**Fighting robot toy figure with a knock-off head**

**Who it is for**
- Children from five years up, who build a figure and fight a friend's on our hand-worked battle station. The station shakes the figures, which need no drive of their own.
- They want a clear winner: a fist on the lit heart target on the chest throws the head off, with light and sound.

**Goals**
- A child builds it without tools, from 15 to 25 pieces.
- Each arm can be raised and swung and its fist turned. It keeps its pose through a scoring punch, and comes off unbroken when forced.
- The head is pressed back on by hand for the next round.

**Targets**
- 200,000 figures a year, from our own toolroom, moulding, decorating and assembly halls, with outside suppliers for metalwork, electronics, textiles and packaging.
- 90 mm tall, ready to fight; under 50 g.
- Knockout at 3 N or less anywhere on the target, but not below 1 N.
- Before a hit, the head stands a pull of ten times its weight.
- 3 V electrics that still play after a year on the shelf.

**Must fit**
- The station holds each foot by a rounded stud, 2.2 mm long-ways by 1.7 mm high and 2 mm deep, entering from the outer side, centred 2.65 mm above the floor. It takes feet up to 52 mm across.

**Safety and use**
- EN 71-1: under 80 mJ in anything thrown.
- IEC 62115: cells reached only with a tool, and fasteners that stay with their cover.
- Indoor play; falls from a 0.8 m table.

# The design

**What a hit does to a 40 g figure**

The figure will weigh about 40 g, or 0.39 N. The heart sits 34 mm above the floor and the foot is about 33 mm long. Even with the whole foot as lever, a free-standing figure tips below 0.39 × 33 / 34 = 0.4 N, far less than any sensible knockout force. So the station must hold the feet. The load case is then 3 N on the shield's top edge, 45 mm up, or 135 N mm at the soles, shared by two legs.

**A closed core, and a body built round it**

Springs, cells and electronics go into a core that the factory screws shut. The child adds 19 pieces outside it. Letting the child build the mechanism too would put button cells and loose springs in small hands.

The core is 20.6 mm wide with 1.2 mm walls, so 18.2 mm is free inside. One 20 mm lithium coin cell would give 3 V, but doesn't fit flat against the back. Two LR44 cells end to end, 11.6 mm across and 10.8 mm long together, do.

**Throwing the head without using the cells**

A solenoid could release the head. It would have to move about 1.5 N through 0.9 mm, or 1.4 mJ. At the few per cent efficiency of such a small coil, in 20 ms, that takes some 2 W, and two LR44s give under 1 W into a short. The blow does the work instead.

A coil spring of 0.3 mm wire, 3.3 mm mean diameter and 22 active turns has a rate of 81,500 × 0.3⁴ / (8 × 3.3³ × 22) = 0.104 N/mm. It is 26 mm long free and 10 mm when cocked, so it pushes a neck plunger with 1.7 N. After the 6 mm rise it still gives 1.0 N. It releases 6 × 1.35 = 8 mJ.

The plunger's nose hooks 0.9 mm under a sliding latch. The heart lens pushes the latch back, and a 0.85 N spring returns it after a weak blow. At release that spring gives 1.0 N. Friction on the latch's two loaded faces adds 2 × 1.7 × 0.15 = 0.5 N. With the lens's own friction I allow 1.8 N in the middle of the heart. Latch and plunger are acetal, greased at the catch. Dry, friction could hold the latch half open.

**A low blow must not cock the heart**

The lens runs in a ring only 2.3 mm long, with about 0.3 mm of play. Guided by that alone it could tilt by 0.3 / 2.3 = 0.13 rad. A blow on the shield's chin, 12 mm below the axis, would then lose 1.6 mm in rocking, more than the 1.5 mm stroke. Two rails therefore run back from the lens into the rear shell and guide it over 24 mm. The lens lands on four pins of that shell, so the latch isn't the stop.

**Holding the head until it should fly**

The head stands on a 3.6 mm square peg, 7.9 mm deep in the plunger. A thin finger of the plunger clicks over a ridge on the peg, with 0.35 mm of overlap. I estimate 1.7 N to pull it off, against a head weight of 0.08 N. When the plunger hits its stop, the finger gives and the head flies on. A deeper catch would hold better, but risks cocking the nose-heavy head in its socket.

**Arms that click**

Each arm has a shoulder swivel, a fork hinge and a wrist. A ball joint would replace the first two. In a straight punch the fist lands about 24 mm to the side of the fork's axis, so 1.8 N asks 43 N mm. A 6.4 mm ball with friction of 0.3 would need 43 / (0.3 × 3.2) = 45 N of clamping, which creeps away in plastic. Detents keep holding.

- Swivel: 30 clicks of 12°, estimated at 70 N mm.
- Fork: 26 clicks to the turn, 83° each way, estimated at 75 N mm.
- Wrist: 30 clicks, estimated at 20 N mm. A straight punch on an outer finger, 6 mm off the axis, asks 11 N mm.

Swivel and wrist are pegs with a stiff middle blade as journal and two thin barbed fingers. The barbs have 45° ramps behind them, so the limb pulls off again. The arm clips on to the fork's 4.4 mm bar with two jaws. Fork and arm are polypropylene, which stands repeated snapping. The bosses that they enter are stiffer ABS.

The shield's chin may turn out to need the full 3 N, and it lies 23 mm below the shoulder. Before release the fork must then hold 3 × 24 = 72 N mm and the swivel 3 × 23 = 69. Jaws 1.5 mm thick would hold only 55 N mm, and swivel fingers of 1.25 mm only 60. So the jaws are 1.75 mm thick and the fingers 1.35 mm. As their roots give too, I let the stiffness grow only with the square of the thickness: 55 × (1.75 / 1.5)² = 75 N mm and 60 × (1.35 / 1.25)² = 70 N mm. Snapping strains the jaws by less than 3% and the fingers by 1.6%, which polypropylene stands.

**Hips and waist under the blow**

Each leg sits on a hollow hexagonal peg, 4.6 mm across flats. The hips are 20 mm up, so each peg takes up to 3 × 25 / 2 = 38 N mm in torsion, about 2.1 MPa. The pelvis slides from behind on to two T-rails under the core. The slots are closed at the back, so a blow on the heart seats the joint.

**Light and sound without a wire**

One board is to carry the chip, the LED behind the heart and the driver for a 13 mm speaker. Speaker, switch and two phosphor bronze contacts are soldered straight into it, so there are no leads. A lug on the cocked plunger holds the switch pressed by 0.8 of its 1.4 mm. It opens only when the plunger rises, so a weak blow stays silent. The chip sleeps at 3 µA, and there is no main switch to forget.

**Moulding at 200,000 a year**

Every plastic piece is injection moulded, with walls mostly of 1.05 to 1.6 mm and draft on most faces in the direction of draw. Legs, fists, armour and jaw halves are open on their inner side and drawn sideways. A closed limb would need two mouldings and a joint. Most are ABS, for stiff press fits. The lens is translucent polycarbonate, since it takes the blows. Fixed pegs carry crush ribs that are 0.24 mm tight across the peg, which absorbs moulding scatter without splitting the boss. Contacts are stamped, and springs are coiled from music wire.

**Building it, and changing the cells**

The factory presses the tested board module into the rear shell, then adds latch spring, latch and the risen plunger with its spring. Nothing is cocked while the core is open. The front shell, with the lens in it, closes the core with two screws. Cells and door follow.

The child adds shield, pelvis, tail, legs, armour and arms, builds the head and presses it down until it latches. For new cells, one screw frees the back door and stays in it. The tail pulls off if the screwdriver needs room.

**Check against the brief**

- Height: met. 62.6 + 24.8 cos 18° + 12 sin 18° = 90 mm.
- Mass: met, about 40 g by estimate.
- Volume: met on paper. At 30 s a shot, one cavity makes the 400,000 arms in 3,300 hours.
- Pieces: met, 20 with the core, and no tools.
- Arm movement: met, with a swivel, a fork and a wrist on each side.
- Knockout force: to be tested. I expect 1.8 N in the middle and 2.6 N on the chin.
- Head stays on: to be tested. 1.7 N is about 20 times its weight.
- Head thrown and pressed back on: to be tested. I expect about 0.7 m/s.
- Energy: met. The spring releases 8 mJ in all, against 80.
- Shelf life: met on paper. 0.003 mA × 8,760 h = 26 mAh, of some 120 in an LR44.
- Light and sound: not shown. Chip, LED and driver aren't in the model yet. They must be laid out on the board, and tried on aged cells at about 30 mA.
- Cells: met, with a screwed door and a captive screw.
- Station: met. The feet are 45.8 mm across, and the holes taper from 2.6 × 2.1 to 2.4 × 1.9 mm. Centred 2.65 mm up, they open through a 1.6 mm wall into the hollow foot, so the 2 mm stud has room.
- Pose: not shown for a straight punch of 3 N; missed if it lands on an outer finger's edge, and for blows across the fingertips. The punch asks 72 N mm of the fork's 75 and 69 of the swivel's 70, closer than my estimates can tell. Both must be measured on moulded samples, and jaws and fingers thickened if they fall short. Of the wrist's 20 it asks 3 × 6 = 18 on the middle of an outer finger, but 3 × 7.5 = 23 at its edge, so the wrist's 1.05 mm fingers must get thicker. And a sideways blow of 3 N on the fingertips, 51 mm out, asks 3 × 51 = 153 of the fork. The same blow up or down on them, 34 mm from the wrist, asks 3 × 34 = 102 of a joint that holds 20, and about 3 × 46 = 138 of the swivel. The arm or fist then clicks on. Still stiffer detents would make it harder to pose. Blows across the fingertips have no cheap cure, as the wrist alone would have to hold five times as much, so the buyer must say, before swivel, fork and wrist are released, whether the pose has to survive those too. The model has no detents that would hold them.
- Forced arm comes off unbroken: to be tested.
- Falls from 0.8 m: to be tested.

The known weak spots are the free-standing figure, which falls at a touch, the latch's dependence on its grease, and the shallow head catch. Repeated knockouts must show how long the grease lasts; if it wears off in play, the latch needs a self-lubricating acetal with PTFE. A spring strong enough to overcome dry friction would take the knockout on the chin past 3 N.

design.py (build123d, millimetres) builds the pieces and their assembly, and ends with product, the parts list, where each made piece names the folder of its shop programs. Its other words: bodies: what moves as one, the first standing still; joins: how the copies of a body hold; joints: a tree, each at 0 in the pose drawn; after: joints that move first; holds_by: the pair that keeps a setting, or hand, or load; stops: copies that meet at the end of a range; followers: pushed along until they touch; springs: their two ends; cables: drawn only; order: each copy with the way it comes from, and how far; show: about six seconds of the product at work; comes_out: pulls right out; limbs: a latch, tab or flap that bends as part of its piece; yearly: how many are made in a year; spec: the ratings, loads, sizes and flows of such a product; turn: leaves its place by turning; aside: pushed off its place meanwhile; tools: tool points with their payload. Part 1 of 3:

FILE: design.py
"""A 90 mm snap-together fighting figure. A blow on its heart throws its head off, with light and sound."""
import math
from functools import cache

from build123d import *


# Moulding and fits
WALL = 1.2
THIN_WALL = 1.05
DRAFT = 1.5
PIN_DRAFT = 0.7
PEG_D = 3.0  # the plain building peg of armour, brow, skull and chin
TIGHT = 0.02  # a shank or key that has no play
RIB, RIB_D = 0.12, 0.6  # crush ribs hold what stays put: 0.24 tight, against 0.1 of moulding scatter
PLAY = 0.2
LEAD_IN = 0.3

# Click pegs of shoulders and wrists: a stiff blade is the journal, and two thin fingers carry barbs and detent nibs
CLICK_L, CLICK_NOSE, CLICK_SLIT = 4.3, 1.05, 0.75  # from the root to the catch, and on to the tip
BARB = 0.3  # with a ramp of 45 degrees behind it, so that a limb pulls off again
CLICKS, FLUTE, PRELOAD = 30, 0.2, 0.09  # the nibs rest in flutes of the bore at a strain of 0.5%, and still hold there if that creeps away
CLICK = 360 / CLICKS

# Core shells, in the frame of the figure; sections are y: half outline (x, z)
SEAM = -2.5
CORE_FRONT, CORE_BACK, CORE_FLOOR, CORE_TOP, CORE_X = -12.2, 15.1, 24.5, 57.0, 10.3
SEAM_SECTION = [(7.8, CORE_FLOOR), (CORE_X, 27.5), (CORE_X, 54), (7.3, CORE_TOP)]
FRONT_SECTIONS = {-7: [(7.7, 24.6), (10.2, 27.6), (10.2, 52), (7.2, 55.9)], CORE_FRONT: [(6.4, 24.9), (8.3, 27.6), (8.3, 49.6), (6.4, 51.9)]}
REAR_SECTIONS = {6.5: [(7.65, 24.65), (10.15, 27.65), (10.15, 53.7), (7.15, 56.7)],
                 9.8: [(7.58, 24.72), (10.08, 27.72), (10.08, 51.2), (7.08, 54.2)], CORE_BACK: [(7.45, 24.85), (9.95, 27.85), (9.95, 45.2), (6.95, 48.2)]}
FLANK_CENTRE, FLANK_ANGLES = (-24, 37), range(-30, 50, 7)  # the grooves fan out from here (y, z)
FLANK_X, FLANK_DEPTH, FRONT_WALL = 7.8, 0.4, 1.35
CHEST_STUDS, CHEST_STUD_X = (41.4, 44.8, 48.2), 7.5  # z
CHEST_HOLE = (0, 45.2)
CHEST_V = [(0, 47.3), (2, 50.6)]
SOUND_SLOT = (0.7, 5.4, -6.4, SEAM + 1)  # x, y; in the floor
SEAM_TONGUE = (6.4, 11, 24, 28.6)  # x, z; one in each lower corner locates the shells
CORE_SCREWS = [(-6.6, 50), (6.6, 50)]
SCREW_SEAT, SCREW_LENGTH, NECK_STOP = -1.0, 8, 50.5
COLLAR_X, COLLAR_TOP = 4.4, 59.8  # the neck's collar
SHOULDER_RECESS_D, SHOULDER_RECESS_X = 7.4, 9.1  # room in each flank for the tip of the shoulder's peg

# Heart: lens and shield slide along y, until the lens lands on four pins of the rear shell
HEART_Z, HEART_TRAVEL = 34.4, 1.5
LENS_D, LENS_SEAT, LENS_FLANGE = 15.8, -9.9, -8.9
LENS_STOP, LOWER_STOPS = LENS_FLANGE + HEART_TRAVEL, [(-5.9, 28.4), (5.9, 28.4)]  # y; x, z. The board's pins are the other two
LENS_FLAT = 7.3  # above its axis: it clocks the shield
SHIELD_Y, SHIELD_TILT, SHIELD_R = -17.8, 9, 28.0
SHIELD_BACK, LENS_DOME_R = -12.4, 22.0
LENS_EARS = [(2.9, 5.9, 38.2, 45.6), (4.6, 6.6, 27.5, 29.6)]  # x, z; they keep it in the core
LENS_RAIL = (4.1, 5.9, 41.5, 45.6)  # x, z. Two rails push the latch
RAIL_WEB, RAIL_WEB_BACK = [(2.9, 40.7), (4.1, 40), (5.9, 40), (5.9, 42.5), (2.9, 42.5)], -8.3  # x, z; y. It passes over the board's parts
RAIL_TAIL_TOP, RAIL_END = 44.4, 12.0  # their tails run on under it, and guide the lens over 24 mm
LENS_RIB = 0.17  # crush ribs round the lens: 0.34 tight, against 0.16 of scatter
SHIELD_OUTLINE = [(0, 44), (1.3, 45.1), (10.6, 45), (12.1, 42.4, 3), (13.2, 34.9), (9.1, 30.8), (7.2, 27), (5.8, 22.5), (0, 21.7, 6)]
SHIELD_CREST = [(0, 43.7), (1.4, 44.8), (7, 44.75), (6.9, 42.5), (5.2, 40.7), (0, 39)]
SHIELD_CHIN = [(0, 29), (5.5, 27.9), (6.9, 26.9), (5.6, 22.8), (0, 22.1, 6)]
SHIELD_PANEL = [(10.8, 43.7), (9.4, 41.6), (10.8, 35.6), (12.7, 35.3), (11.7, 42.1)]
SHIELD_WINDOW_D = 15.4
CLAWS = {"top": [(0, 43.4), (2.9, 42.9), (0.9, 40.1)], "bottom": [(0, 25), (2.7, 25.9), (0.6, 28.3)]}
CLAW_BARS = [[(0, 43.3), (2.7, 42.8), (2.1, 41.9), (0, 42.2)], [(0, 25.1), (2.5, 26), (1.8, 26.8), (0, 26.3)]]
SIDE_CLAW = (5.6, 9, 33.2, 34.9)
SIDE_TAB = [(6.1, 30.7), (7.9, 31.5), (8.4, 29.5), (6.6, 27.4), (5.2, 28)]

# Neck plunger and latch. The neck spring gives 1.7 N and 8 mJ, and the head leaves at about 0.7 m/s. The latch catches by 0.9; it is greased,
# so that its spring (0.85 N) draws it home under the plunger's load. The heart trips at 1.8 N in its middle and at 2.6 N on the shield's chin
NECK_TRAVEL, GUIDE_PLAY = 6.0, 0.1
PLUNGER_X, PLUNGER_FRONT, PLUNGER_BACK = 3.0, -5.5, 1.1
PLUNGER_FOOT, PLUNGER_CATCH, PLUNGER_BORE_END = 41.6, NECK_STOP - NECK_TRAVEL, 51.2
PLUNGER_LUG, PLUNGER_NOSE = (3.9, -2.8), (1.8, 2.2)  # x, y; lugs and nose end its rise, and the latch holds the nose
LOCK_W, LOCK_T, LOCK_ROOT, LOCK_Z, LOCK_CATCH = 1.4, 0.8, 53.6, 59.2, 0.35  # a finger clicks over the head's peg, and holds the head until it is thrown
LOCK_GROOVE = (PLUNGER_BACK + 0.9, LOCK_ROOT + 1)  # y, z; in the collar, it lets the finger give at any height of the plunger
PLUNGER_GATE_Z = 59.2
GATE_GROOVE = (PLUNGER_FRONT - 0.5, PLUNGER_GATE_Z - 1.3)  # y, z; in the collar, it clears the stub of the plunger's gate
SOCKET_LIP, SOCKET_SLOT = 0.3, 2.6  # beside the finger, two lips close round the head's peg, so that it can't tip on its way in
PLUNGER_EAR_X, PLUNGER_LEAD = 2.75, (0.25, 0.7)  # two ears bear on the collar in the finger's place; they and the foot have this lead-in (y, z)
LATCH_Z, LATCH_T, LATCH_EDGE, LATCH_BACK, LATCH_TRAVEL = PLUNGER_CATCH, 1.5, 1.3, 3.6, HEART_TRAVEL + 0.3
LATCH_X, LATCH_ARM, LATCH_BARB, LATCH_BARB_Y = 8.0, 0.9, 0.55, 9.0  # two barbed arms keep it in the rear shell while that is open
LATCH_RELIEF = 0.3  # the arms are so much lower than its bar, and run free where the shell's drafted slots narrow
LATCH_SPRING_Z, LATCH_SPRING_SEAT = LATCH_Z + LATCH_T / 2, 7.6
NECK_SPRING = dict(wire=0.3, outer=3.6, active_coils=22, free_length=26)
LATCH_SPRING = dict(wire=0.2, outer=2.6, active_coils=6, free_length=8.3)
NECK_SPRING_SEAT, SPRING_PIN_TOP = 41.2, 42.6
NECK_SPRING_FITTED, LATCH_SPRING_FITTED = PLUNGER_BORE_END - NECK_SPRING_SEAT, LATCH_SPRING_SEAT - LATCH_BACK

# Cells and their door
CELL_D, CELL_H, CELL_AT = 11.6, 5.4, (7.5, 33)  # LR44 to IEC 60086
CELL_POCKET_X, CELL_GUIDE_X, CELL_POCKET, BOX_FRONT, BOX_TOP = 7.2, 5.8, 12.0, 0.3, 41.2
CONTACT_T, CONTACT_W, CONTACT_BEND_R, CONTACT_TAIL_W = 0.25, 3.0, 0.5, 0.8
CONTACT_X, CONTACT_KNEE, CONTACT_TIP, CONTACT_ROOM_X = 7.0, 1.6, (7.35, 10.8), 7.7  # free, the two tips stand 12.2 apart, behind the guides
DOOR_T, DOOR_SCREW = 1.6, (0, 42.5)
DOOR_SEAT = CORE_BACK - DOOR_T  # it lies flush in the back
DOOR_OUTLINE = [(3, 45.5, 2.6), (3.2, 40.2), (8.1, 40.2, 1), (8.1, 27.2, 1)]
DOOR_TONGUES, TONGUE_W, TONGUE_T, TONGUE_FACE, TONGUE_TIP = (-4.6, 0, 4.6), 3.2, 1.2, 13.8, 25.7  # x; y; z
DOOR_BOSS_D, DOOR_BOSS_END, DOOR_WEB = 4.4, 11.7, 1.0  # the screw's thread backs into this boss, and the web keeps it there
DOOR_SCREW_LENGTH, DOOR_SCREW_WAIST, INSERT_LENGTH = 6, 4.0, 3

# Board, with contacts, speaker and switch soldered into it
BOARD_Y, BOARD_T = -5.4, 0.8  # its back
BOARD_OUTLINE = [(2.4, -7.4), (8.4, -2.4), (8.4, 5), (6.8, 6.6)]  # about the heart
BOARD_PINS, BOARD_PIN_D = [(-6.7, 3.3), (6.7, 3.3)], 1.5
TAIL_HOLE_D, LEAD_HOLE_D, LEAD_D, LEAD_END = 1.0, 0.6, 0.4, BOARD_Y - BOARD_T - 0.5
SPEAKER_D, SPEAKER_Z, SPEAKER_FRAME, SPEAKER_FACE, SPEAKER_PIN_X = 13.0, 33.3, -3.4, -1.6, 4.8
SWITCH_AT, SWITCH_SIZE, SWITCH_PITCH = (-3.4, 39.2), (2.8, 1.8, 3.0), 1.4  # x, z; under a lug of the plunger
BUTTON, SWITCH_TRAVEL = 0.8, 0.8  # so far the cocked plunger presses it in; 0.6 more is left
SUPPLY_HOLES = [(way * CONTACT_X, CELL_AT[1] - HEART_Z) for way in (1, -1)]
SPEAKER_HOLES = [(way * SPEAKER_PIN_X, SPEAKER_Z - HEART_Z) for way in (1, -1)]
SWITCH_HOLES = [(SWITCH_AT[0] + way * SWITCH_PITCH / 2, SWITCH_AT[1] - HEART_Z) for way in (-1, 1)]

# Pelvis and tail
WAIST_X, WAIST_END, WAIST_WEB, WAIST_HEAD = 5.0, 4.8, 0.7, (1.7, 22.2, 23.35)  # the pelvis slides on to two T-rails under the core; half widths and z
TAIL_KEY = 3.4  # across the flats of the tail's peg
PELVIS_Y, PELVIS_Z = (-3, 6), (17.3, 22.7)
TAIL_OUTLINE = [(6, 17.7), (16, 16.6, 20), (27, 17.6, 15), (36, 22, 12), (40.6, 29, 10), (41.2, 34.4, 6), (39.9, 39.6, 0.62), (36.6, 33.4, 6), (32, 27.6, 10), (24, 24, 12), (15, 23.2, 15), (6, 22.3)]
TAIL_ROOT = [(6, 17.5), (16, 16.4, 20), (24.8, 17.2), (23.4, 24.1), (15, 23.4, 15), (6, 22.5)]
TAIL_TIP = [(34.4, 28.8), (39, 28), (40.2, 34, 6), (39, 39.2, 0.7), (36.8, 35.4, 4)]
TAIL_RINGS = [(12, 19.9, -4), (18, 20, 4), (24, 20.7, 14), (29.5, 22.9, 28), (34.6, 26.2, 45)]  # y, z, slope

# Legs: outlines are (y, z), a third number is a corner's radius; heights run outward from the open inner side
LEG_X = 12.4
HIP = (1.5, 20.0)
HIP_KEY, HIP_BORE_D = 4.6, 2.0  # across the flats of the hollow, hexagonal hip peg
TOE = [(-22, -2), (-14, -2), (-14, 6.1), (-20.1, 6.1, 1.7)]
TOE_CAP = [(-19.5, -2), (-9, -2), (-9, 7.2), (-13.8, 10.2), (-16.5, 8.9)]
TOE_CAP_BEVELS = [((-0.96, 0.27), 2.4, 2.3), ((-0.2, 0.98), 2.2, 2)]
INSTEP = [(-13.6, -2), (0.6, -2), (0.6, 3), (-12.6, 9.6)]
SHIN = [(-7, 15), (-3.2, 7.6), (-4.8, 5.4), (-4.8, 0.9), (7.2, 0.9, 1), (8.4, -2), (11.5, -2), (11.7, 3, 4), (9.4, 6.3, 3), (6.3, 7.6, 1), (4.8, 11, 4), (5.1, 15)]
THIGH = [(5, 13.5), (7.2, 19, 4), (6, 24.5, 3), (-1, 26, 4), (-9.4, 25.8, 2), (-12, 20.6, 8), (-11.5, 15.2, 3.5), (-8.6, 12.8, 1.6)]
SHIN_RIDGE = [(-4.4, 14), (-1.2, 7.6), (-2.4, 5), (-1, 2), (9, 1.2), (10.2, 3), (8.2, 5.8), (5.4, 7, 1), (3.9, 11, 4), (4.2, 14)]
SHIN_POCKET = [(0.6, 12.8), (1.9, 9), (3.1, 9.8), (2.9, 12.8)]
TOE_W, TOE_CAP_W, INSTEP_W, SHIN_W, SHIN_RIDGE_W, THIGH_W, FOOT_BLOCK_W = 5.4, 7.95, 7.8, 6.1, 7.6, 5.4, 10.5
LEG_ROOM = [(-20.3, 1.2), (0.4, 1.2), (1.6, 2.1), (7.8, 2.1), (8.9, 1.2), (10.3, 1.2), (10.4, 2.8, 3), (8.6, 5.3, 2), (5.4, 6.7, 2), (3.6, 10.8, 4),
            (3.8, 14, 4), (5.9, 19.2, 3), (4.9, 23.5, 2), (-1.2, 24.7, 3), (-8.5, 24.5, 1), (-10.7, 20.4, 7), (-10.3, 15.8, 3), (-8.1, 14.2), (-5.1, 14.4),
            (-1.6, 7.4), (-4.2, 4.2), (-13.7, 9), (-15, 8.3, 2), (-16.4, 4.9), (-19.3, 4.9, 0.6)]
LEG_ROOM_W = 3.8
INSTEP_ROOM = [(-14, 1.5), (-1.2, 1.5), (-1.2, 3), (-5, 3.9), (-12.6, 7.7)]
FOOT_BLOCK, FOOT_BEVELS = (-13.4, -3.4, -2, 5.3), [((-1, 0), 3.6, 1.5), ((1, 0), 1.9, 1.5)]
FOOT_BLOCK_ROOM = (-10.6, -5.4, 1.6, 3.6)
STATION_HOLE = (-8.6, -6, 1.6, 3.7)  # the battle station takes hold here
ANKLE, ANKLE_D, ANKLE_W = (2.6, 4.7), 9.0, 10.1
KNEE, KNEE_D, KNEE_W = (-4.6, 19), 9.0, 7.0
FOOT_TAB = [(-9.8, 0.1), (-0.6, 0.1), (-1.6, 1.45), (-8.8, 1.45)]

# Side armour: outlines are (y, z), heights are x
SHOULDER = (-4.0, 45.0)
ARMOUR_X, ARMOUR_FACE, BOSS_FACE = 10.3, 12.6, 14.6
ARMOUR_OUTLINE = [(-1.5, 56.4, 3), (-5.5, 54.2), (-10.1, 50.8, 2), (-11.2, 46, 8), (-10.2, 40.6, 5), (-7, 37.1, 3), (-2.2, 35.8), (0.6, 30.5), (1.2, 27.2, 1),
                  (6.6, 27.2, 1), (6.6, 36), (11, 38.6, 3), (13.2, 43, 5), (12.8, 47.4, 5), (9.2, 52.6, 8), (4.8, 55.8, 5)]
ARMOUR_WINDOW = [(4.2, 53.2), (7.9, 50.3, 2), (9.5, 46.6), (5.7, 46.5), (1.9, 49.6)]
ARMOUR_HOOP = [(8, 52.4), (10.6, 51.7, 1), (14.1, 49.5, 2), (16.8, 43.8, 3), (16.2, 39.5, 2), (11.5, 35.6, 2), (6, 35.6), (6, 37.6), (11, 37.8, 1), (14.2, 40.6, 1), (14.6, 43.8, 2), (12.6, 48.2, 1), (8, 50.6)]
ARMOUR_BROW = [(-5.6, 53.3), (-5.1, 51.7), (0, 48.9), (2, 49.6), (1.6, 55.2), (-2.4, 55.3)]
ARMOUR_STUD, ARMOUR_STUD_D, ARMOUR_STUD_X = (-1.8, 53.7), 5.0, 14.2
ARMOUR_SKIRT = [(-2.2, 32.2), (-0.9, 34), (6.5, 33.1), (6.5, 27.3), (1.3, 27.3)]
ARMOUR_STRIP = [(3.9, 32), (6.2, 32), (6.2, 42), (3.1, 42)]
ARMOUR_SILL = [(6.6, 51), (8.4, 50.6), (9.8, 46.2), (7.8, 46.2)]  # in the window
ARMOUR_PEGS, ARMOUR_PEG_END = [(3.2, 38.6), (3.8, 29.1)], 6.8
ARMOUR_ROOM = [(-4.8, 52.8), (-8.8, 50, 1), (-9.7, 46, 3), (-8.9, 41.2, 3), (-6.3, 38.4, 2), (-1.2, 37), (2.2, 30.8), (2.5, 28.6), (5.3, 28.6), (5.3, 36.8), (10.2, 39.8, 2), (11.6, 43.2, 2), (10.8, 45.2), (5.2, 45.2), (0.2, 49.4), (2, 54.2), (-1.3, 54.9)]
BOSS_D, BOSS_ROOT_D = 10.6, 13.4
SWIVEL_D, SWIVEL_FINGER = 6.4, 1.35  # it clicks on at about 70 N mm, and snaps in with 14 N at a strain of 1.6%

# Shoulder forks and arms: origin on the fork's bar, which stands along z
FORK_X = 19.3
HUB_BACK, HUB_FACE = BOSS_FACE - FORK_X, -2.9
BAR_D, BAR_HOLE_D, CLIP_H, CHEEK_Z = 4.4, 2.6, 3.4, 3.1
NOSE = [(4.6, HUB_FACE - 0.5), (4, 3.3, 2.9)]  # radius, x
CLIP_R, CLIP_MOUTH, CLIP_SLIT = 3.3, 3.6, (0.55, 1.3)  # two jaws of the arm clip on to the bar
TONGUE_HALF, TONGUE_RIB = 3.05, 1.1
BAR_CLICKS = 26  # a nib in each jaw rests in the bar's flutes, and clicks on at about 75 N mm
BAR_CLICK = 360 / BAR_CLICKS
POCKET_MOUTH = 7.0
COLLAR_SPIKE = [(4.8, 0, 6.2), (5.9, 0, 6.2), (4.8, 3.9, 1.5), (4.8, -3.9, 1.5), (7.9, 3.4, 1.5), (7.9, -3.4, 1.5), (7.9, 0, 4.2)]
ARM_POCKETS = [(5.8, 7.1), (9.5, 11.2), (14, 15.3), (18, 21.4)]  # x; they core the arm out from behind
FORK_POSE, FORK_TURN = 2 * BAR_CLICK, 83  # the arm swings so far to each side of the fork, until its collar meets the hub
ARM_D, ARM_CURVE_R, ARM_SWEEP, WRIST_BEND = 6.0, 70.0, 20, 39
RING_D, RING_W, RINGS = 8.9, 1.5, (8, 12.3, 16.5)  # along the arm
COLLAR = [(4.2, 4.7, 0.3), (4.3, 5.9, 0.3), (3.4, 6.4), (3.4, 8)]  # radius, along the arm
POSE = {"left": (46, -41), "right": (34, -29)}  # swivel and wrist

# Fists: origin at the wrist, x outward along its axis, fingers toward -y
FIST_RIM, FIST_BACK, PANEL_DEPTH = -1.7, 6.7, 0.8
AHEAD, ABOVE, BELOW = (-1, 0), (0, 1), (0, -1)
FIST_BLOCKS = [  # (y0, y1, z0, z1) at the rim, height, bevels
    ((-29.5, -14.7, -8.2, 8.2), FIST_BACK, []),  # hand
    ((-24.5, -14.9, 4, 9.8), 6.5, [(ABOVE, 1.9, 1.6)]),
    ((-27.5, -14.9, -9.9, -4), 6.5, [(BELOW, 2, 1.9)]),
    ((-18, -9, -7.9, 7.9), 5.1, [(ABOVE, 1, 1), (BELOW, 1, 1)]),  # waist
    ((-12.8, -4, -10, 10), 6, [(ABOVE, 2.6, 2.4), (BELOW, 2.6, 2.4)]),  # cuff
    ((-13.4, -10.1, -11.8, 11.8), 6.6, [(ABOVE, 3.8, 3.3), (BELOW, 3.8, 3.3)]),
    ((-6.9, -3.6, -11.7, 11.7), 6.3, [(ABOVE, 4.1, 3.6), (BELOW, 4.1, 3.6)]),
    ((-32.5, -25, -6, 6), 6.3, [(AHEAD, 3, 2.8)]),  # web between the fingers
]
FINGERS = [((-34.4, -26.2, -2.5, 2.5), 8.3), ((-33.8, -26.3, 3, 8.4), 7.9), ((-33.8, -26.3, -8.4, -3), 7.9)]
FINGER_BEVEL = (AHEAD, 4.1, 4)
KNUCKLES = [(0, 8.8), (5.5, 8.4), (-5.5, 8.4)]  # z, x
KNUCKLE_Y = (-29.7, -25.7)
THUMB = [(-32, 5.3), (-20, 5.3), (-20.9, 12), (-24.3, 12)]
THUMB_BEVEL = (ABOVE, 3.5, 3.1)
CAP_X, CAP_W = 0.6, 3.8
CAP = [(-26, -8.9), (-23.8, -13.2), (-17.8, -13.2), (-15.8, -8.9)]
CAP_ROOM = [(-24.2, -10.1), (-23.1, -12.1), (-18.5, -12.1), (-17.6, -10.1)]
HAND_PANEL = [(-27, 5.8), (-16.7, 5.8)]
CUFF_PLATE = [(-12.8, 7.5), (-5.4, 7.5), (-1.5, 4.8), (1.3, 5.1), (3.3, 3.6)]
CUFF_PANEL = [(-11.2, 5.7), (-6.2, 5.9), (-3.4, 3.6), (1.8, 2.4)]
CUFF_ROOM = [(-11.5, 3), (-8.6, 5.8), (-5.8, 5.8), (-2.2, 3.2)]
PANEL_RIBS = [(-22.2, 4.2), (-19, 4.2), (-9.3, 4.5), (-6.2, 3.7)]  # y, half length
BARREL, BARREL_D, BARREL_X = (-1.2, 6.9), 5.2, 2.0
WRIST_BOX, WRIST_BOX_X = (-6, 3.4, -7.5, 7.5), 3.0
FIST_RIB = [(-26, 2.8), (-8.6, 2.8), (-5.6, 6.2), (3.6, 6.2), (3.6, 5.2), (4.8, 5.2), (4.8, 7.4), (-6.2, 7.4), (-9.2, 4), (-26, 4)]  # it turns in at its end
FIST_RIB_EDGE = [(5.6, -27), (2.6, -27), (2.4, -16), (-2.4, -8.9), (-3.3, -6), (-3.3, 5), (2.5, 5), (2.5, -4), (5.6, -4), (5.6, -12.3), (4.6, -12.3), (4.6, -15.4), (5.6, -15.4)]  # x, y
KNOB_D, WRIST_BOSS_D, WRIST_BOSS_FACE = 7.2, 7.8, 1.6
WRIST_FACE = -0.55  # the knob is parted near its middle, so that the peg's fingers have their length
WRIST_PEG_D, WRIST_FINGER, WRIST_CATCH, WRIST_FLOOR = 4.8, 1.05, WRIST_FACE + CLICK_L, 4.95  # it clicks on at about 20 N mm, and pulls off with 7 N

# Head: origin on the jaw's hinge, above the neck; skull, brow, eyes and carrier are tilted back by HEAD_TILT
NECK_Y, JAW_Z, HEAD_TILT = -2.5, 62.6, 18
FACE_PLAN = [(0, -26.7), (5, -25.9), (9.2, -23.9), (12.4, -21), (14.5, -17.3), (15.8, -12.4), (16.2, -7), (16.4, 0)]
SKULL_WALL, SKULL_STEP, SKULL_BACK = 1.3, -12.7, -3.6
SKULL_EDGE = [(-33, -8.2), (-17.8, -7), (-12.9, 1.8), (-5.9, 6), (SKULL_BACK, 10), (SKULL_BACK, 32), (-33, 32)]  # y, z
RIDGE, ROOF_SLOPE = [(-27.6, 12.4), (-24.5, 16.8), (-19.3, 21.3), (-12, 24.8)], 0.35
CROWN = {-13.5: [(0, 23.2), (9.3, 20), (10.8, 19.2), (14, 18.5), (15.4, 16), (15.55, -9)],
         SKULL_BACK: [(0, 26.2), (9.6, 22.8), (11.1, 20.3), (14.1, 19.3), (15.8, 16.3), (16.2, -9)]}  # sections (x, z) at two y
HORN = [(8.2, 13.6), (14.9, 22.3), (18, 22), (18, 8), (8.2, 8)]
FOREHEAD_RIB = [(5.3, -25.2, 13.9), (5.3, -21.6, 17.4)]
MUZZLE = [(-9, 0.9), (-1.5, 1.4), (1.1, -0.2)]  # z, how far it stands out
MUZZLE_PLAN = [(4.6, -30), (8.4, -24), (8.4, -20)]
NOSTRIL = (3.4, 5.6, -5.2, -1.9)
CHEEK_POCKET = [(8.4, -3.7), (8.3, -6.2), (11.5, -5.9), (11.7, -4.6), (11.1, -3.6)]
FANG = [(11.9, -7.1), (13.1, -5.2), (14.8, -4.7), (15.9, -6.3), (14.3, -9)]
FANG_PLAN = [(11.3, -23.4), (16.3, -17.5), (16.3, -12), (11.3, -12)]
FANG_EDGE = [(-33, -11.4), (-20.25, -11.4), (-12.9, 1.8), (-33, 1.8)]  # the slope of the rim, run on
EAR, EAR_D, EAR_FRONT = (14.8, 14.6), 5.2, -10.6
EYE_Z = 4.7
EYE_HOLE = [(-14, 8.7, 4.85, 6.1), (-29, 11.2, 7.5, 6.7)]  # y, centre x, half width, half height
EYEBALL, EYEBALL_R = (5.5, -17.7, EYE_Z), 8.1
EYE_BRIDGE, EYE_BACK = [(14.5, -2.1, 2), (14.5, 11.6, 2)], -15.6
BROW_PLAN = [(0, -29.9), (6, -28.6), (11, -25.8), (14.5, -22.9), (16.4, -20.8), (18.5, -17.6), (20, -13)]
BROW_WING = [(0.8, 11.5), (0.75, 6.7, 0.8), (3.3, 4.4, 0.8), (15.9, 12.2, 0.7), (14.4, 16.1, 0.8), (7, 14.2, 10)]
BROW_BACK = -16.6
BROW_PEG, BROW_PEG_D, BROW_PEG_END = (0, 8.5), 3.6, -21.6
SKULL_PEGS = [(-11.9, 14.7), (11.9, 14.7)]
CARRIER_CAP = [(0, 25.9), (9, 22.4), (15.4, 16.4), (15.4, 10.6), (12.6, 7.6), (12.6, 4.5)]
CARRIER_DEPTH, CARRIER_DRAFT = 3.2, 24
CARRIER_RIBS, CARRIER_RIB_PITCH = 3, 2.8  # inside the cap, they carry a press on the head down to the neck
NECK_HUB, NECK_TOP, NECK_SEAT, NECK_END, NECK_FLATS, NECK_CORNER, NECK_PLAY = 2.0, 6.4, -2.4, -10.3, 3.6, 0.7, 0.12  # the square peg that sits in the plunger
JAW_X, JAW_PRONG_ROOT, JAW_PEG_END, JAW_PRELOAD = 13.0, 10.2, 16.4, 0.12
JAW_KEY_IN, JAW_KEY_R, JAW_KEY_H, KEY_HALF, JAW_OPEN = 2.9, 4.15, 1.9, 25, 20  # the stop key, with half its angle

# Jaw halves: origin on the hinge
JAW_PLAN = [(0, -31.4), (4.9, -30.7), (6.9, -28.4), (10.2, -26.7), (12.6, -23.7), (14.4, -19), (15.4, -12.5), (15.8, 1)]
JAW_LEAN, JAW_WALL, CHEEK_WALL = 0.14, 1.8, 2.8
JAW_SIDE = [(-34, -0.1), (-23.8, -0.2), (-22.4, -2.3), (-20.4, -2.8), (-17.3, -1.2), (-14.7, 1.7), (-13.1, 1.6), (-11.1, -0.2), (-2, 0), (-2, -5.6), (-11, -6.7), (-12.9, -8.2), (-18.6, -8.1),
            (-19.1, -8.7), (-20.1, -8.7), (-20.7, -8.1), (-21.3, -8.7), (-22.3, -8.7), (-22.9, -8), (-23.7, -7.9), (-24.8, -8.7), (-28.4, -7.2), (-34, -6.9)]
JAW_PLATE = [(-25.6, -0.6), (-24, -0.6), (-22.6, -2.7), (-20.3, -3.2), (-17, -1.9), (-13.9, -3.6), (-11.5, -5), (-3, -4), (-3, -5.3), (-11.2, -6.3), (-13.1, -7.8), (-23.7, -7.5), (-24.8, -8.2), (-28, -6.4)]
JAW_BOSS = [(-25.1, -1.6), (-23.9, -1.5), (-22.8, -3.2), (-23.6, -7), (-24.9, -7.8), (-26.8, -6.6), (-26.7, -5.4), (-25.8, -3.6)]
JAW_TOOTH = [(-17, -1.1), (-14.6, 1.3), (-13.2, 1.2), (-11.4, -0.6), (-14, -3)]
JAW_WINDOW = [(-18, -3.2), (-20.6, -5.9), (-16.6, -6.3), (-14.3, -5.1), (-15.6, -3.7)]
JAW_RELIEF = [(-18.2, -3), (-21.2, -6.1), (-16.5, -6.5), (-11.4, -5), (-12.6, -3.2)]
JAW_POCKET = [(-7.6, -2.4), (-4.6, -2.2), (-4.4, -3.5), (-7.3, -3.7)]
JAW_NOTCH = [(-1, -5.6), (2.8, -5.9), (4.2, -7.2), (4.2, -9), (-1, -9)]  # x, z
JAW_DISC_D, JAW_DISC_X = 11.3, 17.9
DISC_NOTCH = [(-1.4, 0.6), (4.6, -4), (1, -6), (-0.6, -6)]
CHIN_PEG = (-28.2, -2.85)


def side(x=0.0):
    """Sketch plane for (y, z) outlines; heights run along x."""
    return Plane.YZ.offset(x)


def front(y=0.0):
    """Sketch plane for (x, z) outlines; heights run forward, along -y."""
    return Plane.XZ.offset(-y)


def both_sides(half):
    """A whole outline from its half with u >= 0."""
    return [*half, *((-u, *rest) for u, *rest in reversed(half) if u)]


def both_ways(half):
    """A whole outline from its half with v >= 0."""
    return [*half, *((u, -v, *rest) for u, v, *rest in reversed(half) if v)]


def rect(u0, u1, v0, v1):
    return [(u0, v0), (u1, v0), (u1, v1), (u0, v1)]


def inset(outline, by):
    """The outline, anticlockwise, with each side moved inward."""
    if sum(a[0] * b[1] - b[0] * a[1] for a, b in zip(outline, [*outline[1:], outline[0]])) < 0:
        outline = outline[::-1]
    corners = [Vector(*p[:2]) for p in outline]
    inward = [Vector(0, 0, 1).cross(b - a).normalized() for a, b in zip(corners, [*corners[1:], corners[0]])]
    moved = [p + (inward[k - 1] + inward[k]) * (by / (1 + inward[k - 1].dot(inward[k]))) for k, p in enumerate(corners)]
    return [(p.X, p.Y, *q[2:]) for p, q in zip(moved, outline)]


def drafted_rims(outline, shrink, corner):
    """Root and tip of a drafted outline, with concentric round corners. A point's third number is its own radius."""
    around = zip([outline[-1], *outline], outline, [*outline[1:], outline[0]])
    outline = [b for a, b, c in around if abs((b[0] - a[0]) * (c[1] - b[1]) - (b[1] - a[1]) * (c[0] - b[0])) > 1e-6]
    levels = [[Vector(*p[:2]) for p in inset(outline, by)] for by in (0, shrink)]
    wanted = [p[2] if len(p) > 2 else corner for p in inset(outline, 0)]
    count, root = len(wanted), levels[0]
    ways = [(root[(k + 1) % count] - root[k]).normalized() for k in range(count)]
    turns = [math.atan2(ways[k - 1].cross(ways[k]).Z, ways[k - 1].dot(ways[k])) for k in range(count)]
    reach = [abs(math.tan(t / 2)) for t in turns]
    rims = []
    for by, points in zip((0, shrink), levels):
        arcs = []
        for k, p in enumerate(points):
            radius = wanted[k] + (shrink - by if turns[k] > 0 else by)
            start, end = p - ways[k - 1] * (radius * reach[k]), p + ways[k] * (radius * reach[k])
            arcs.append((start, ways[k - 1], end))
        edges = []
        for k, (start, way, end) in enumerate(arcs):
            edges += [Edge.make_tangent_arc(start, way, end), Edge.make_line(end, arcs[(k + 1) % count][0])]
        rims.append(Wire(edges))
    return rims


def pad(plane, outline, root, tip, corner=0.5, edge=0.0, draft=DRAFT):
    """A drafted extrusion that narrows from the height root to the height tip, where its edge is rounded."""
    rims = drafted_rims(outline, abs(tip - root) * math.tan(math.radians(draft)), corner)
    solid = Solid.make_loft([Pos(Z=height) * rim for height, rim in zip((root, tip), rims)], ruled=True)
    if edge:
        solid = solid.fillet(edge, solid.faces().sort_by(Axis.Z)[-1 if tip > root else 0].edges())
    return solid.transform_shape(plane.reverse_transform)


def prism(plane, outline, start, end):
    """A straight extrusion with sharp corners."""
    with BuildPart() as part:
        with BuildSketch(plane.offset(start)) as sketch:
            Polygon(*(p[:2] for p in inset(outline, 0)), align=None)
        extrude(sketch.sketch, end - start, dir=plane.z_dir)
    return part.part


def turned(plane, at, profile):
    """A round body about the plane's normal, from (radius, height) points; a third number rounds that corner."""
    with BuildPart() as part:
        with BuildSketch(Plane.XZ) as sketch:
            Polygon(*inset([(0, profile[0][1]), *(p[:2] for p in profile), (0, profile[-1][1])], 0), align=None)
            for r, h, radius in (p for p in profile if len(p) > 2):
                fillet(sketch.vertices().sort_by_distance((r, h))[0], radius)
        revolve(sketch.sketch, Axis.Z)
    return part.part.transform_shape(Plane(plane.location * Pos(*at)).reverse_transform)


def post(plane, at, d, root, tip, draft=PIN_DRAFT):
    """A round boss or core pin, d across at its root."""
    return turned(plane, at, [(d / 2, root), (d / 2 - abs(tip - root) * math.tan(math.radians(draft)), tip)])


def peg(plane, at, d, root, tip):
    """A straight peg with a lead-in."""
    return turned(plane, at, [(d / 2, root), (d / 2, tip - math.copysign(LEAD_IN, tip - root)), (d / 2 - LEAD_IN, tip)])


def socket(plane, at, d, mouth, floor):
    """The room for a peg, with a lead-in at its mouth."""
    step = math.copysign(LEAD_IN, floor - mouth)
    return turned(plane, at, [(d / 2 + LEAD_IN, mouth), (d / 2, mouth + step), (d / 2, floor)])


def block(plane, outline, root, tip, bevels, edge=0.5, wall=0.0):
    """A drafted block with round edges; a bevel (way, across, down) cuts its tip on that side. With wall, the room inside it."""
    top = inset(outline, (tip - root) * math.tan(math.radians(DRAFT)))
    body = hull([(*p, root) for p in outline] + [(*p, tip) for p in top])
    for way, across, down in bevels:
        way = Vector(way)
        reach = max(way.dot(Vector(p)) for p in top)
        body = body.split(Plane(way * (reach - across) + (0, 0, tip), z_dir=way * down + (0, 0, across)), Keep.BOTTOM)
    body = softened(body, edge, wall) if wall else body.fillet(edge, [e for e in body.edges() if e.center().Z > root + 0.1])
    return body.transform_shape(plane.reverse_transform)


def softened(body, edge, wall=0.0):
    """A convex body with all its edges rounded; with wall, the room inside it."""
    kernel = body
    for face in body.faces():
        way = face.normal_at()
        kernel = kernel.split(Plane(face.center() - way * (wall or edge), z_dir=way), Keep.BOTTOM)
    return kernel if wall else kernel.offset_3d(None, edge, kind=Kind.ARC)


def bead(start, end, d):
    """A half-buried rib with round ends."""
    start, end = Vector(start), Vector(end)
    length = (end - start).length
    with BuildPart() as part:
        with BuildSketch(Plane.XZ) as sketch:
            with Locations((0, length / 2)):
                SlotCenterToCenter(length, d, rotation=90)
            split(sketch.sketch, Plane.YZ)
        revolve(sketch.sketch, Axis.Z)
    return part.part.transform_shape(Plane(start, z_dir=end - start).reverse_transform)


def ribs(plane, at, d, root, tip, angles, high=RIB):
    """Crush ribs on a peg or, with a negative height, in a socket. Their round ends lead in."""
    radius, end = d / 2 + high - math.copysign(RIB_D / 2, high), tip - math.copysign(LEAD_IN + RIB_D / 2, tip - root)
    spots = [Vector(at) + Vector(radius, 0).rotate(Axis.Z, a) for a in angles]
    return [bead(*(plane.from_local_coords((p.X, p.Y, height)) for height in (root, end)), RIB_D) for p in spots]


def ribbed_peg(plane, at, d, root, tip):
    """A peg for a round socket. Three ribs crush, and its flats stay clear, so that scatter doesn't crack the boss."""
    core = pad(plane, hexagon(at, d * math.cos(math.radians(30))), root, tip, 0.25, 0.2, 0)
    return core.fuse(*ribs(plane, at, d, root, tip, (90, 210, 330)))


def keyed_peg(plane, at, flats, root, tip):
    """A hexagonal peg with a crush rib on two of its flats."""
    return pad(plane, hexagon(at, flats + TIGHT), root, tip, 0.3, 0.25, 0).fuse(*ribs(plane, at, flats, root, tip, (0, 180)))


def prongs(plane, d, root, tip, slit):
    """A slit peg that turns stiffly: each prong presses on its eye with a land at its tip."""
    with BuildPart() as prong:
        add(post(Plane.XY, (0, 0), d - 0.1, root, tip - 1, 0))
        add(turned(Plane.XY, (0, JAW_PRELOAD), [(d / 2, tip - 1.1), (d / 2, tip - 0.4), (d / 2 - LEAD_IN, tip)]))
        split(bisect_by=Plane.ZX.offset(slit / 2))
        mirror(about=Plane.ZX)
    return prong.part.transform_shape(plane.reverse_transform)


def nib(tip, high):
    """The outline of a detent's nib on the v axis. Its flanks stand at 45 degrees, and its flat tip is at v = tip."""
    return both_sides([(0.04, tip), (abs(high) + 0.04, tip - high)])


def flutes(radius, depth, count, first):
    """A round outline with V flutes, the first of them at that angle."""
    half = math.degrees(abs(depth) / radius)
    corners = [(radius + out, first + 360 * k / count + aside) for k in range(count) for out, aside in ((0, -half), (depth, 0), (0, half))]
    return [tuple(Vector(r, 0).rotate(Axis.Z, a))[:2] for r, a in corners]


def click_peg(plane, d, finger):
    """The peg of a shoulder or wrist, standing on the plane. Its fingers spring along the plane's y."""
    r, tip = d / 2, CLICK_L + CLICK_NOSE
    inside = r - finger
    with BuildPart() as clicker:
        add(peg(Plane.XY, (0, 0), d - 0.12, 0, tip))
        barb = [(r - BARB - 0.1, CLICK_L - 0.1), (r, CLICK_L + BARB), (r, CLICK_L + BARB + 0.1), (r - BARB - 0.2, tip)]
        add(turned(Plane.XY, (0, BARB), barb).split(Plane.ZX.offset(inside)))
        add(prism(Plane.XY, nib(r + FLUTE + PRELOAD - 0.04, 0.45), CLICK_L - 0.8, CLICK_L + BARB))
        add(prism(Plane.XY, rect(-d, d, inside - CLICK_SLIT, inside), 0, tip), mode=Mode.SUBTRACT)
        split(bisect_by=Plane.ZX)
        mirror(about=Plane.ZX)
    return clicker.part.transform_shape(plane.reverse_transform)


def click_bore(plane, at, d, mouth, end, first):
    """The fluted room for a click peg, with a lead-in at its mouth."""
    lead = FLUTE + LEAD_IN / 2
    cone = turned(plane, at, [(d / 2 + lead, mouth), (d / 2 - 0.1, mouth + math.copysign(lead + 0.1, end - mouth))])
    return cone.fuse(prism(plane, [(at[0] + u, at[1] + v) for u, v in flutes(d / 2, FLUTE, CLICKS, first)], mouth, end))


def hexagon(at, flats):
    """A keyed peg's outline, with two corners on the mould's parting."""
    radius = flats / math.sqrt(3)
    return [(at[0] + radius * math.sin(math.radians(a)), at[1] + radius * math.cos(math.radians(a))) for a in range(0, 360, 60)]


def sector(plane, at, radius, angles, start, end):
    """A slice of a cylinder: a stop key, or the notch that it runs in."""
    first, last = angles
    tips = [Vector(radius, 0).rotate(Axis.Z, a) for a in (first, (first + last) / 2, last)]
    rim = Wire([Edge.make_line((0, 0), tips[0]), Edge.make_three_point_arc(*tips), Edge.make_line(tips[2], (0, 0))])
    solid = Solid.extrude(Pos(*at, start) * Face(rim), (0, 0, end - start))
    return solid.transform_shape(plane.reverse_transform)


def stop_key(inner, outer, start, end):
    """A key under the x axis that stands clear of the prongs, so that they can still spring."""
    return sector(side(), (0, 0), outer, (270 - KEY_HALF, 270 + KEY_HALF), start, end).split(Plane.XY.offset(-inner), Keep.BOTTOM)

def dished_disc(plane, at, d, root, tip):
    """A cone with a shallow round recess in its face."""
    r = d / 2
    return turned(plane, at, [(r, root), (r - 0.1, tip - 1.7, 0.5), (0.64 * r, tip, 0.3), (0.5 * r, tip, 0.2), (0.44 * r, tip - 0.5)])


def hull(points):
    return ConvexPolyhedron(points, mode=Mode.PRIVATE).solid()


def flipped(shape):
    """The mirror image across x = 0."""
    return shape.mirror(Plane.YZ)


def pair(shape):
    return [shape, flipped(shape)]


def core_body(sections, wall=0.0):
    """One shell's outside, or with wall its room, cut off at the seam."""
    past = SEAM + math.copysign(4, SEAM - next(iter(sections)))
    corners = [(x, y, z) for y, half in {past: SEAM_SECTION, SEAM: SEAM_SECTION, **sections}.items() for x, z in both_sides(half)]
    return softened(hull(corners), 1.0, wall).split(front(SEAM), Keep.TOP if past > SEAM else Keep.BOTTOM)


def neck_guide(root, end):
    """The wall that guides the plunger and stops it, from a shell's end wall toward the seam."""
    return pad(front(), rect(-5, 5, NECK_STOP - 0.07, NECK_STOP + 1.35), -root, -end, 0.2, draft=0.55)


def neck_collar(end):
    """One shell's half of the collar that lengthens the plunger's guide."""
    return pad(front(), rect(-COLLAR_X, COLLAR_X, CORE_TOP - 2, COLLAR_TOP), -SEAM, -end, 0.6, 0.5, 1)


def neck_hole():
    half = PLUNGER_X + GUIDE_PLAY
    return pad(Plane.XY, rect(-half, half, PLUNGER_FRONT - GUIDE_PLAY, PLUNGER_BACK + GUIDE_PLAY), NECK_STOP - 1, COLLAR_TOP + 1, 0.2, draft=0)


def collar_groove(floor, bottom):
    """A groove down the inside of the collar, with its floor at that y."""
    half = LOCK_W / 2 + LEAD_IN
    return pad(Plane.XY, rect(-half, half, *sorted((NECK_Y, floor))), COLLAR_TOP, bottom, 0.2, draft=1)


def shoulder_pads(root, x):
    """They thicken each flank behind its recess."""
    reach = SHOULDER_RECESS_D / 2 + 0.9
    return pair(pad(front(), rect(x, 11, SHOULDER[1] - reach, SHOULDER[1] + reach), -root, -SEAM, 0.3, draft=0.5))


def shoulder_recesses():
    return pair(post(side(), SHOULDER, SHOULDER_RECESS_D + 0.1, CORE_X + 0.5, SHOULDER_RECESS_X, 1.5).solid())


def sound_slots():
    return pair(pad(Plane.XY, rect(*SOUND_SLOT), CORE_FLOOR - 1, CORE_FLOOR + 2, 0.6, draft=0))


def make_core_front():
    face, outside = front(), core_body(FRONT_SECTIONS)
    with BuildPart() as shell:
        add([outside, neck_collar(PLUNGER_FRONT - GUIDE_PLAY - WALL)])
        skin = core_body(FRONT_SECTIONS, FLANK_DEPTH)
        fan = [sector(side(), FLANK_CENTRE, 40, (a, a + 3), FLANK_X, 11) for a in FLANK_ANGLES]
        grooves = Compound(fan).cut(skin) & Solid.make_box(12, 8.6, 28, Plane((0, -11.9, 27)))
        add([g for groove in grooves.solids() for g in pair(groove)], mode=Mode.SUBTRACT)
        for z in CHEST_STUDS:
            add(pair(pad(face, rect(CHEST_STUD_X - 1.1, CHEST_STUD_X + 1.3, z - 1.1, z + 1.1), 10.5, 12.9, 0.25, 0.2, 10)))
        (x0, z0), (x1, z1) = CHEST_V
        add([bead((x0, CORE_FRONT, z0 + 0.3 * abs(x)), (x, CORE_FRONT, z1), 0.4) for x in (-x1, 0, x1)], mode=Mode.SUBTRACT)
        add(core_body(FRONT_SECTIONS, FRONT_WALL), mode=Mode.SUBTRACT)
        add(post(face, (0, HEART_Z), LENS_D + 2.6, -LENS_SEAT, -CORE_FRONT, 0))
        add(sound_slots(), mode=Mode.SUBTRACT)
        runner = GUIDE_PLAY - PLUNGER_FRONT  # the plunger slides on this boss and rib, and can't slip off the latch
        inside = [post(face, CHEST_HOLE, 5.4, 12, runner), pad(face, rect(-0.6, 0.6, CHEST_HOLE[1], NECK_STOP + 0.5), 12, runner, 0.2, draft=0.5), neck_guide(-12, -runner), *shoulder_pads(-12, SHOULDER_RECESS_X - WALL)]
        inside += [post(face, at, 4.6, 12, -SEAM) for at in CORE_SCREWS]
        x, z = CORE_SCREWS[1]
        inside += pair(pad(face, rect(x, 11, z - 2, z + 2), 12, -SEAM, draft=PIN_DRAFT))
        add([feature & core_body(FRONT_SECTIONS, 0.6) for feature in inside])
        add(post(face, (0, HEART_Z), LENS_D + 2 * PLAY, 6, 13), mode=Mode.SUBTRACT)
        add(turned(face, CHEST_HOLE, [(PEG_D / 2 + LEAD_IN, -CORE_FRONT), (PEG_D / 2, -CORE_FRONT - LEAD_IN), (PEG_D / 2 + 0.07, runner)]), mode=Mode.SUBTRACT)
        add([post(face, at, 1.68, -SEAM, SCREW_LENGTH - SCREW_SEAT + 0.7, 0.6) for at in CORE_SCREWS], mode=Mode.SUBTRACT)
        add([neck_hole(), collar_groove(*GATE_GROOVE), *shoulder_recesses()], mode=Mode.SUBTRACT)
    return shell.part


def shield_face(behind=0.0):
    """All that lies behind the shield's curved, tilted front, moved back by so much."""
    place = Pos(0, SHIELD_Y, HEART_Z) * Rot(X=SHIELD_TILT) * Pos(0, SHIELD_R, -20) * Rot(Z=90)
    return Solid.make_cylinder(SHIELD_R - behind, 40, Plane(place))


def lens_dome(behind=0.0):
    centre = Pos(0, SHIELD_Y + 0.3, HEART_Z) * Rot(X=SHIELD_TILT) * Pos(0, LENS_DOME_R) * Rot(Z=90)
    return Solid.make_sphere(LENS_DOME_R - behind, Plane(centre))


def lens_flat(less=0.0):
    """All that lies above the drafted flat on top of the lens's tip, moved inward by so much."""
    z, start = HEART_Z + LENS_FLAT - less, LENS_FLANGE if less else SHIELD_BACK - 1
    return prism(side(), [(start, z + 0.01 * (start - SHIELD_BACK)), (SHIELD_BACK - 10, z - 0.1), (SHIELD_BACK - 10, z + 2), (start, z + 2)], -5, 5)


def make_heart_lens():
    face, at = front(), (0, HEART_Z)
    with BuildPart() as lens:
        add(turned(face, at, [(LENS_D / 2, -LENS_FLANGE), (LENS_D / 2 - 0.11, 20)]) & lens_dome())
        add(lens_flat(), mode=Mode.SUBTRACT)
        add([ear for spans in LENS_EARS for ear in pair(pad(face, rect(*spans), -LENS_FLANGE, -LENS_SEAT, 0.3))])
        x0, x1, z0, z1 = LENS_RAIL
        add(pair(pad(face, rect(x0, x1, z0, z1), -LENS_FLANGE, -LATCH_EDGE, 0.3, draft=0.55)))
        add(pair(pad(face, rect(x0, x1, z0, RAIL_TAIL_TOP), -LENS_FLANGE, -RAIL_END, 0.3, 0.2, 0.55)))
        add(pair(pad(face, RAIL_WEB, -LENS_FLANGE, -RAIL_WEB_BACK, 0.3, draft=0.55)))
        add((post(face, at, LENS_D - 2.2, -LENS_FLANGE, 20) & lens_dome(1.1)) - lens_flat(THIN_WALL), mode=Mode.SUBTRACT)
    return lens.part


@cache
def shield_outside():
    face = front()

    def plate(outline, proud, draft=1.0):
        body = (pad(face, outline, -SHIELD_BACK, 21.5, 0.3, draft=draft) & shield_face(-proud)).solid()
        return body.fillet(0.25, body.faces().sort_by(SortBy.AREA).filter_by(lambda f: f.normal_at().Y < -0.7)[-1].edges())

    with BuildPart() as shield:
        add(plate(inset(both_sides(SHIELD_OUTLINE), -0.1), 0))
        add([plate(both_sides(half), 0.45) for half in (SHIELD_CREST, SHIELD_CHIN)])
        add(pair((pad(face, SHIELD_PANEL, 18.5, 13, 0.3, draft=1) - shield_face(0.25)).solid()), mode=Mode.SUBTRACT)
        add(post(face, (0, HEART_Z), SHIELD_WINDOW_D + 0.1, 22, 12), mode=Mode.SUBTRACT)
        add([plate(inset(both_sides(half), -0.25), 1, 2.5) for half in CLAWS.values()])
        add([plate(both_sides(half), 1.35, 0.6) for half in CLAW_BARS])
        add(pair(plate(rect(*SIDE_CLAW), 0.7)) + pair(plate(SIDE_TAB, 0.3)))
    return shield.part


@cache
def shield_room():
    face, at, stop = front(), (0, HEART_Z), -CORE_FRONT + HEART_TRAVEL + PLAY
    with BuildPart() as room:
        add(shield_face(WALL))
        add(post(face, at, LENS_D + 2.8, 20, stop), mode=Mode.SUBTRACT)
        seat = [tuple(Vector(at) + Vector(LENS_D / 2 / math.cos(math.pi / 8), 0).rotate(Axis.Z, a + 22.5))[:2] for a in range(0, 360, 45)]
        add((pad(face, seat, 12, 20, 2, draft=0.5) & lens_dome()) - lens_flat(-GUIDE_PLAY))  # eight flats centre the lens: four carry a rib, and the top one is its key
        add(ribs(face, at, LENS_D - 0.12, 20, stop - LEAD_IN, (45, 135, 225, 315), -LENS_RIB), mode=Mode.SUBTRACT)
    return room.part


def make_shield():
    with BuildPart() as shield:
        add(shield_outside())
        add(shield_room(), mode=Mode.SUBTRACT)
    return shield.part


def waist_rail(play=0.0):
    """The left T-rail under the core, or with play the pelvis's slot for it."""
    half, z0, z1 = WAIST_HEAD
    tee = both_sides([(half, z0), (half, z1), (WAIST_WEB, z1), (WAIST_WEB, CORE_FLOOR + 0.6)])
    start = SEAM - 1 if play else SEAM
    return pad(front(), inset([(WAIST_X + x, z) for x, z in tee], -play), -start, -WAIST_END, 0.15, draft=0.5)


def hip_bores():
    return pair(post(side(), HIP, HIP_BORE_D + 0.1, LEG_X + 4, LEG_X - 0.2).solid())


def make_pelvis():
    (y0, y1), (z0, z1), middle = PELVIS_Y, PELVIS_Z, -HIP[0]
    saddle = WAIST_X + WAIST_HEAD[0] + 1.4
    with BuildPart() as pelvis:
        for end in (y0, y1):
            add(pad(front(), both_sides([(LEG_X, z0), (LEG_X, z1)]), middle, -end, 0.8, 0.6, 1))
        for end in (SEAM, y1):
            add(pad(front(), both_sides([(saddle, z1 - 1.4), (saddle, CORE_FLOOR + 0.03)]), middle, -end, 0.4, 0.3, 1))
        add(pair(waist_rail(0.07)), mode=Mode.SUBTRACT)
        add(pair(pad(front(), rect(3, LEG_X - WALL, z0 + WALL, WAIST_HEAD[1] - WALL), -y1, -y0 - WALL, 0.4, draft=1)), mode=Mode.SUBTRACT)
        add(prism(front(), hexagon((0, HIP[1]), TAIL_KEY), -y1, -y0 - 2), mode=Mode.SUBTRACT)
        add(pair(keyed_peg(side(), HIP, HIP_KEY, LEG_X - 0.5, LEG_X + 4)))
        add(hip_bores(), mode=Mode.SUBTRACT)
    return pelvis.part


def make_tail():
    with BuildPart() as tail:
        add(pair(pad(side(), TAIL_OUTLINE, 0, 1.05, 0.7, 0.6, 3)))
        add(pair(pad(side(), TAIL_ROOT, 0, 1.65, 0.7, 0.6, 3)))
        add(pair(pad(side(), TAIL_TIP, 0, 1.6, 0.7, 0.6, 3)))
        for y, z, slope in TAIL_RINGS:
            plane = Plane(Pos(0, y, z) * Rot(X=slope) * side().location)
            add(pair(pad(plane, rect(-1.6, 1.6, -4.1, 4.1), 0, 2.2, 1.1, 1, 3)))
        add(keyed_peg(front(), (0, HIP[1]), TAIL_KEY, -PELVIS_Y[1] - 1, -1))
    return tail.part


@cache
def make_left_leg():
    wall = side()
    with BuildPart() as leg:
        add(pad(wall, TOE, -1, TOE_W, 1.1, 1))
        add(block(wall, TOE_CAP, -1, TOE_CAP_W, TOE_CAP_BEVELS, 0.7))
        add(pad(wall, INSTEP, -1, INSTEP_W, 1.1, 1, 2))
        add(pad(wall, SHIN, -1, SHIN_W, 0.5, 0.4, 1))
        add(pad(wall, THIGH, -1, THIGH_W, 1.6, 1.5, 1))
        add(pad(wall, SHIN_RIDGE, SHIN_W - 1, SHIN_RIDGE_W, 0.6, 0.5, 8))
        add(block(wall, rect(*FOOT_BLOCK), -1, FOOT_BLOCK_W, FOOT_BEVELS, 1.3))
        add(bead((FOOT_BLOCK_W - 1.6, -5.4, 2.1), (FOOT_BLOCK_W - 1.6, -4.7, 2.1), 2.9))
        add(dished_disc(wall, ANKLE, ANKLE_D, -1, ANKLE_W))
        add(dished_disc(wall, KNEE, KNEE_D, THIGH_W - 1, KNEE_W))
        split(bisect_by=wall)
        split(bisect_by=Plane.XY.rotated((0, -0.6, 0)))  # the sole
        add(pad(wall, SHIN_POCKET, SHIN_RIDGE_W + 0.1, SHIN_RIDGE_W - 0.9, 0.2, draft=10), mode=Mode.SUBTRACT)
        add(pad(wall, LEG_ROOM, -0.1, LEG_ROOM_W, 0.3, draft=1), mode=Mode.SUBTRACT)
        add(pad(wall, INSTEP_ROOM, LEG_ROOM_W - 1, INSTEP_W - WALL, 0.2, draft=1), mode=Mode.SUBTRACT)
        add(pad(wall, rect(*FOOT_BLOCK_ROOM), LEG_ROOM_W - 1, FOOT_BLOCK_W - 1.6, 0.3, draft=0.6), mode=Mode.SUBTRACT)
        add(post(wall, ANKLE, 4.6, LEG_ROOM_W - 1, ANKLE_W - 2, 2), mode=Mode.SUBTRACT)
        add(pad(wall, rect(*STATION_HOLE), FOOT_BLOCK_W + 0.2, FOOT_BLOCK_W - 2, 0.4, draft=3), mode=Mode.SUBTRACT)
        add(pad(wall, FOOT_TAB, LEG_ROOM_W + 0.2, -1.3, 0.2, draft=0.5))
        add(post(wall, KNEE, 5.2, LEG_ROOM_W + 0.5, 0.4))
        add(socket(wall, KNEE, PEG_D, 0.4, THIGH_W - 0.6), mode=Mode.SUBTRACT)
        add(post(wall, HIP, HIP_KEY + 3.2, LEG_ROOM_W + 0.5, 0))
        add(prism(wall, hexagon(HIP, HIP_KEY), 0, THIGH_W - WALL), mode=Mode.SUBTRACT)
    return leg.part


def make_right_leg():
    return flipped(make_left_leg())


@cache
def make_left_armour():
    wall = side()
    with BuildPart() as armour:
        add(pad(wall, ARMOUR_OUTLINE, ARMOUR_X, ARMOUR_FACE, 0.9, 0.8, 6))
        add(pad(wall, ARMOUR_HOOP, ARMOUR_X, ARMOUR_FACE - 0.5, 0.45, 0.4))
        add(pad(wall, ARMOUR_BROW, ARMOUR_FACE - 0.5, ARMOUR_FACE + 0.8, 0.4, 0.3, 15))
        add(pad(wall, ARMOUR_SKIRT, ARMOUR_X, ARMOUR_FACE + 0.7, 0.4, 0.3, 4))
        add(pad(wall, ARMOUR_STRIP, ARMOUR_FACE - 1, ARMOUR_FACE + 0.35, 0.3, 0.2, 10))
        r = ARMOUR_STUD_D / 2
        add(turned(wall, ARMOUR_STUD, [(r + 0.1, ARMOUR_X), (r, ARMOUR_STUD_X, 0.3), (r - 0.7, ARMOUR_STUD_X, 0.2), (r - 0.9, ARMOUR_STUD_X - 0.5)]))
        add(turned(wall, SHOULDER, [(BOSS_ROOT_D / 2, ARMOUR_FACE - 0.8), (BOSS_D / 2 + 0.2, ARMOUR_FACE + 0.5, 1), (BOSS_D / 2, BOSS_FACE, 0.2)]))
        add(pad(wall, ARMOUR_WINDOW, ARMOUR_FACE + 1, ARMOUR_X, 0.3, draft=3), mode=Mode.SUBTRACT)
        add(pad(wall, ARMOUR_SILL, ARMOUR_X, ARMOUR_X + 1, 0.3, draft=3))
        add(pad(wall, ARMOUR_ROOM, ARMOUR_X, ARMOUR_FACE - WALL, 0.3), mode=Mode.SUBTRACT)
        add(post(wall, SHOULDER, SWIVEL_D + 2.8, ARMOUR_FACE - 1, ARMOUR_X))
        add(click_bore(wall, SHOULDER, SWIVEL_D, BOSS_FACE, ARMOUR_X, 90 + POSE["left"][0]), mode=Mode.SUBTRACT)
        add([post(wall, at, PEG_D + 0.5, ARMOUR_FACE - 1, ARMOUR_X) for at in ARMOUR_PEGS])
        add([ribbed_peg(wall, at, PEG_D, ARMOUR_X + 0.3, ARMOUR_PEG_END) for at in ARMOUR_PEGS])
    return armour.part


def make_right_armour():
    return flipped(make_left_armour())


def cheek_flat(way):
    """The flat that is sunk into each cheek round the bar."""
    return pad(Plane.XY, rect(-2.1, 6, -2.3, 2.3), way * 6, way * CHEEK_Z, 0.6, draft=4)
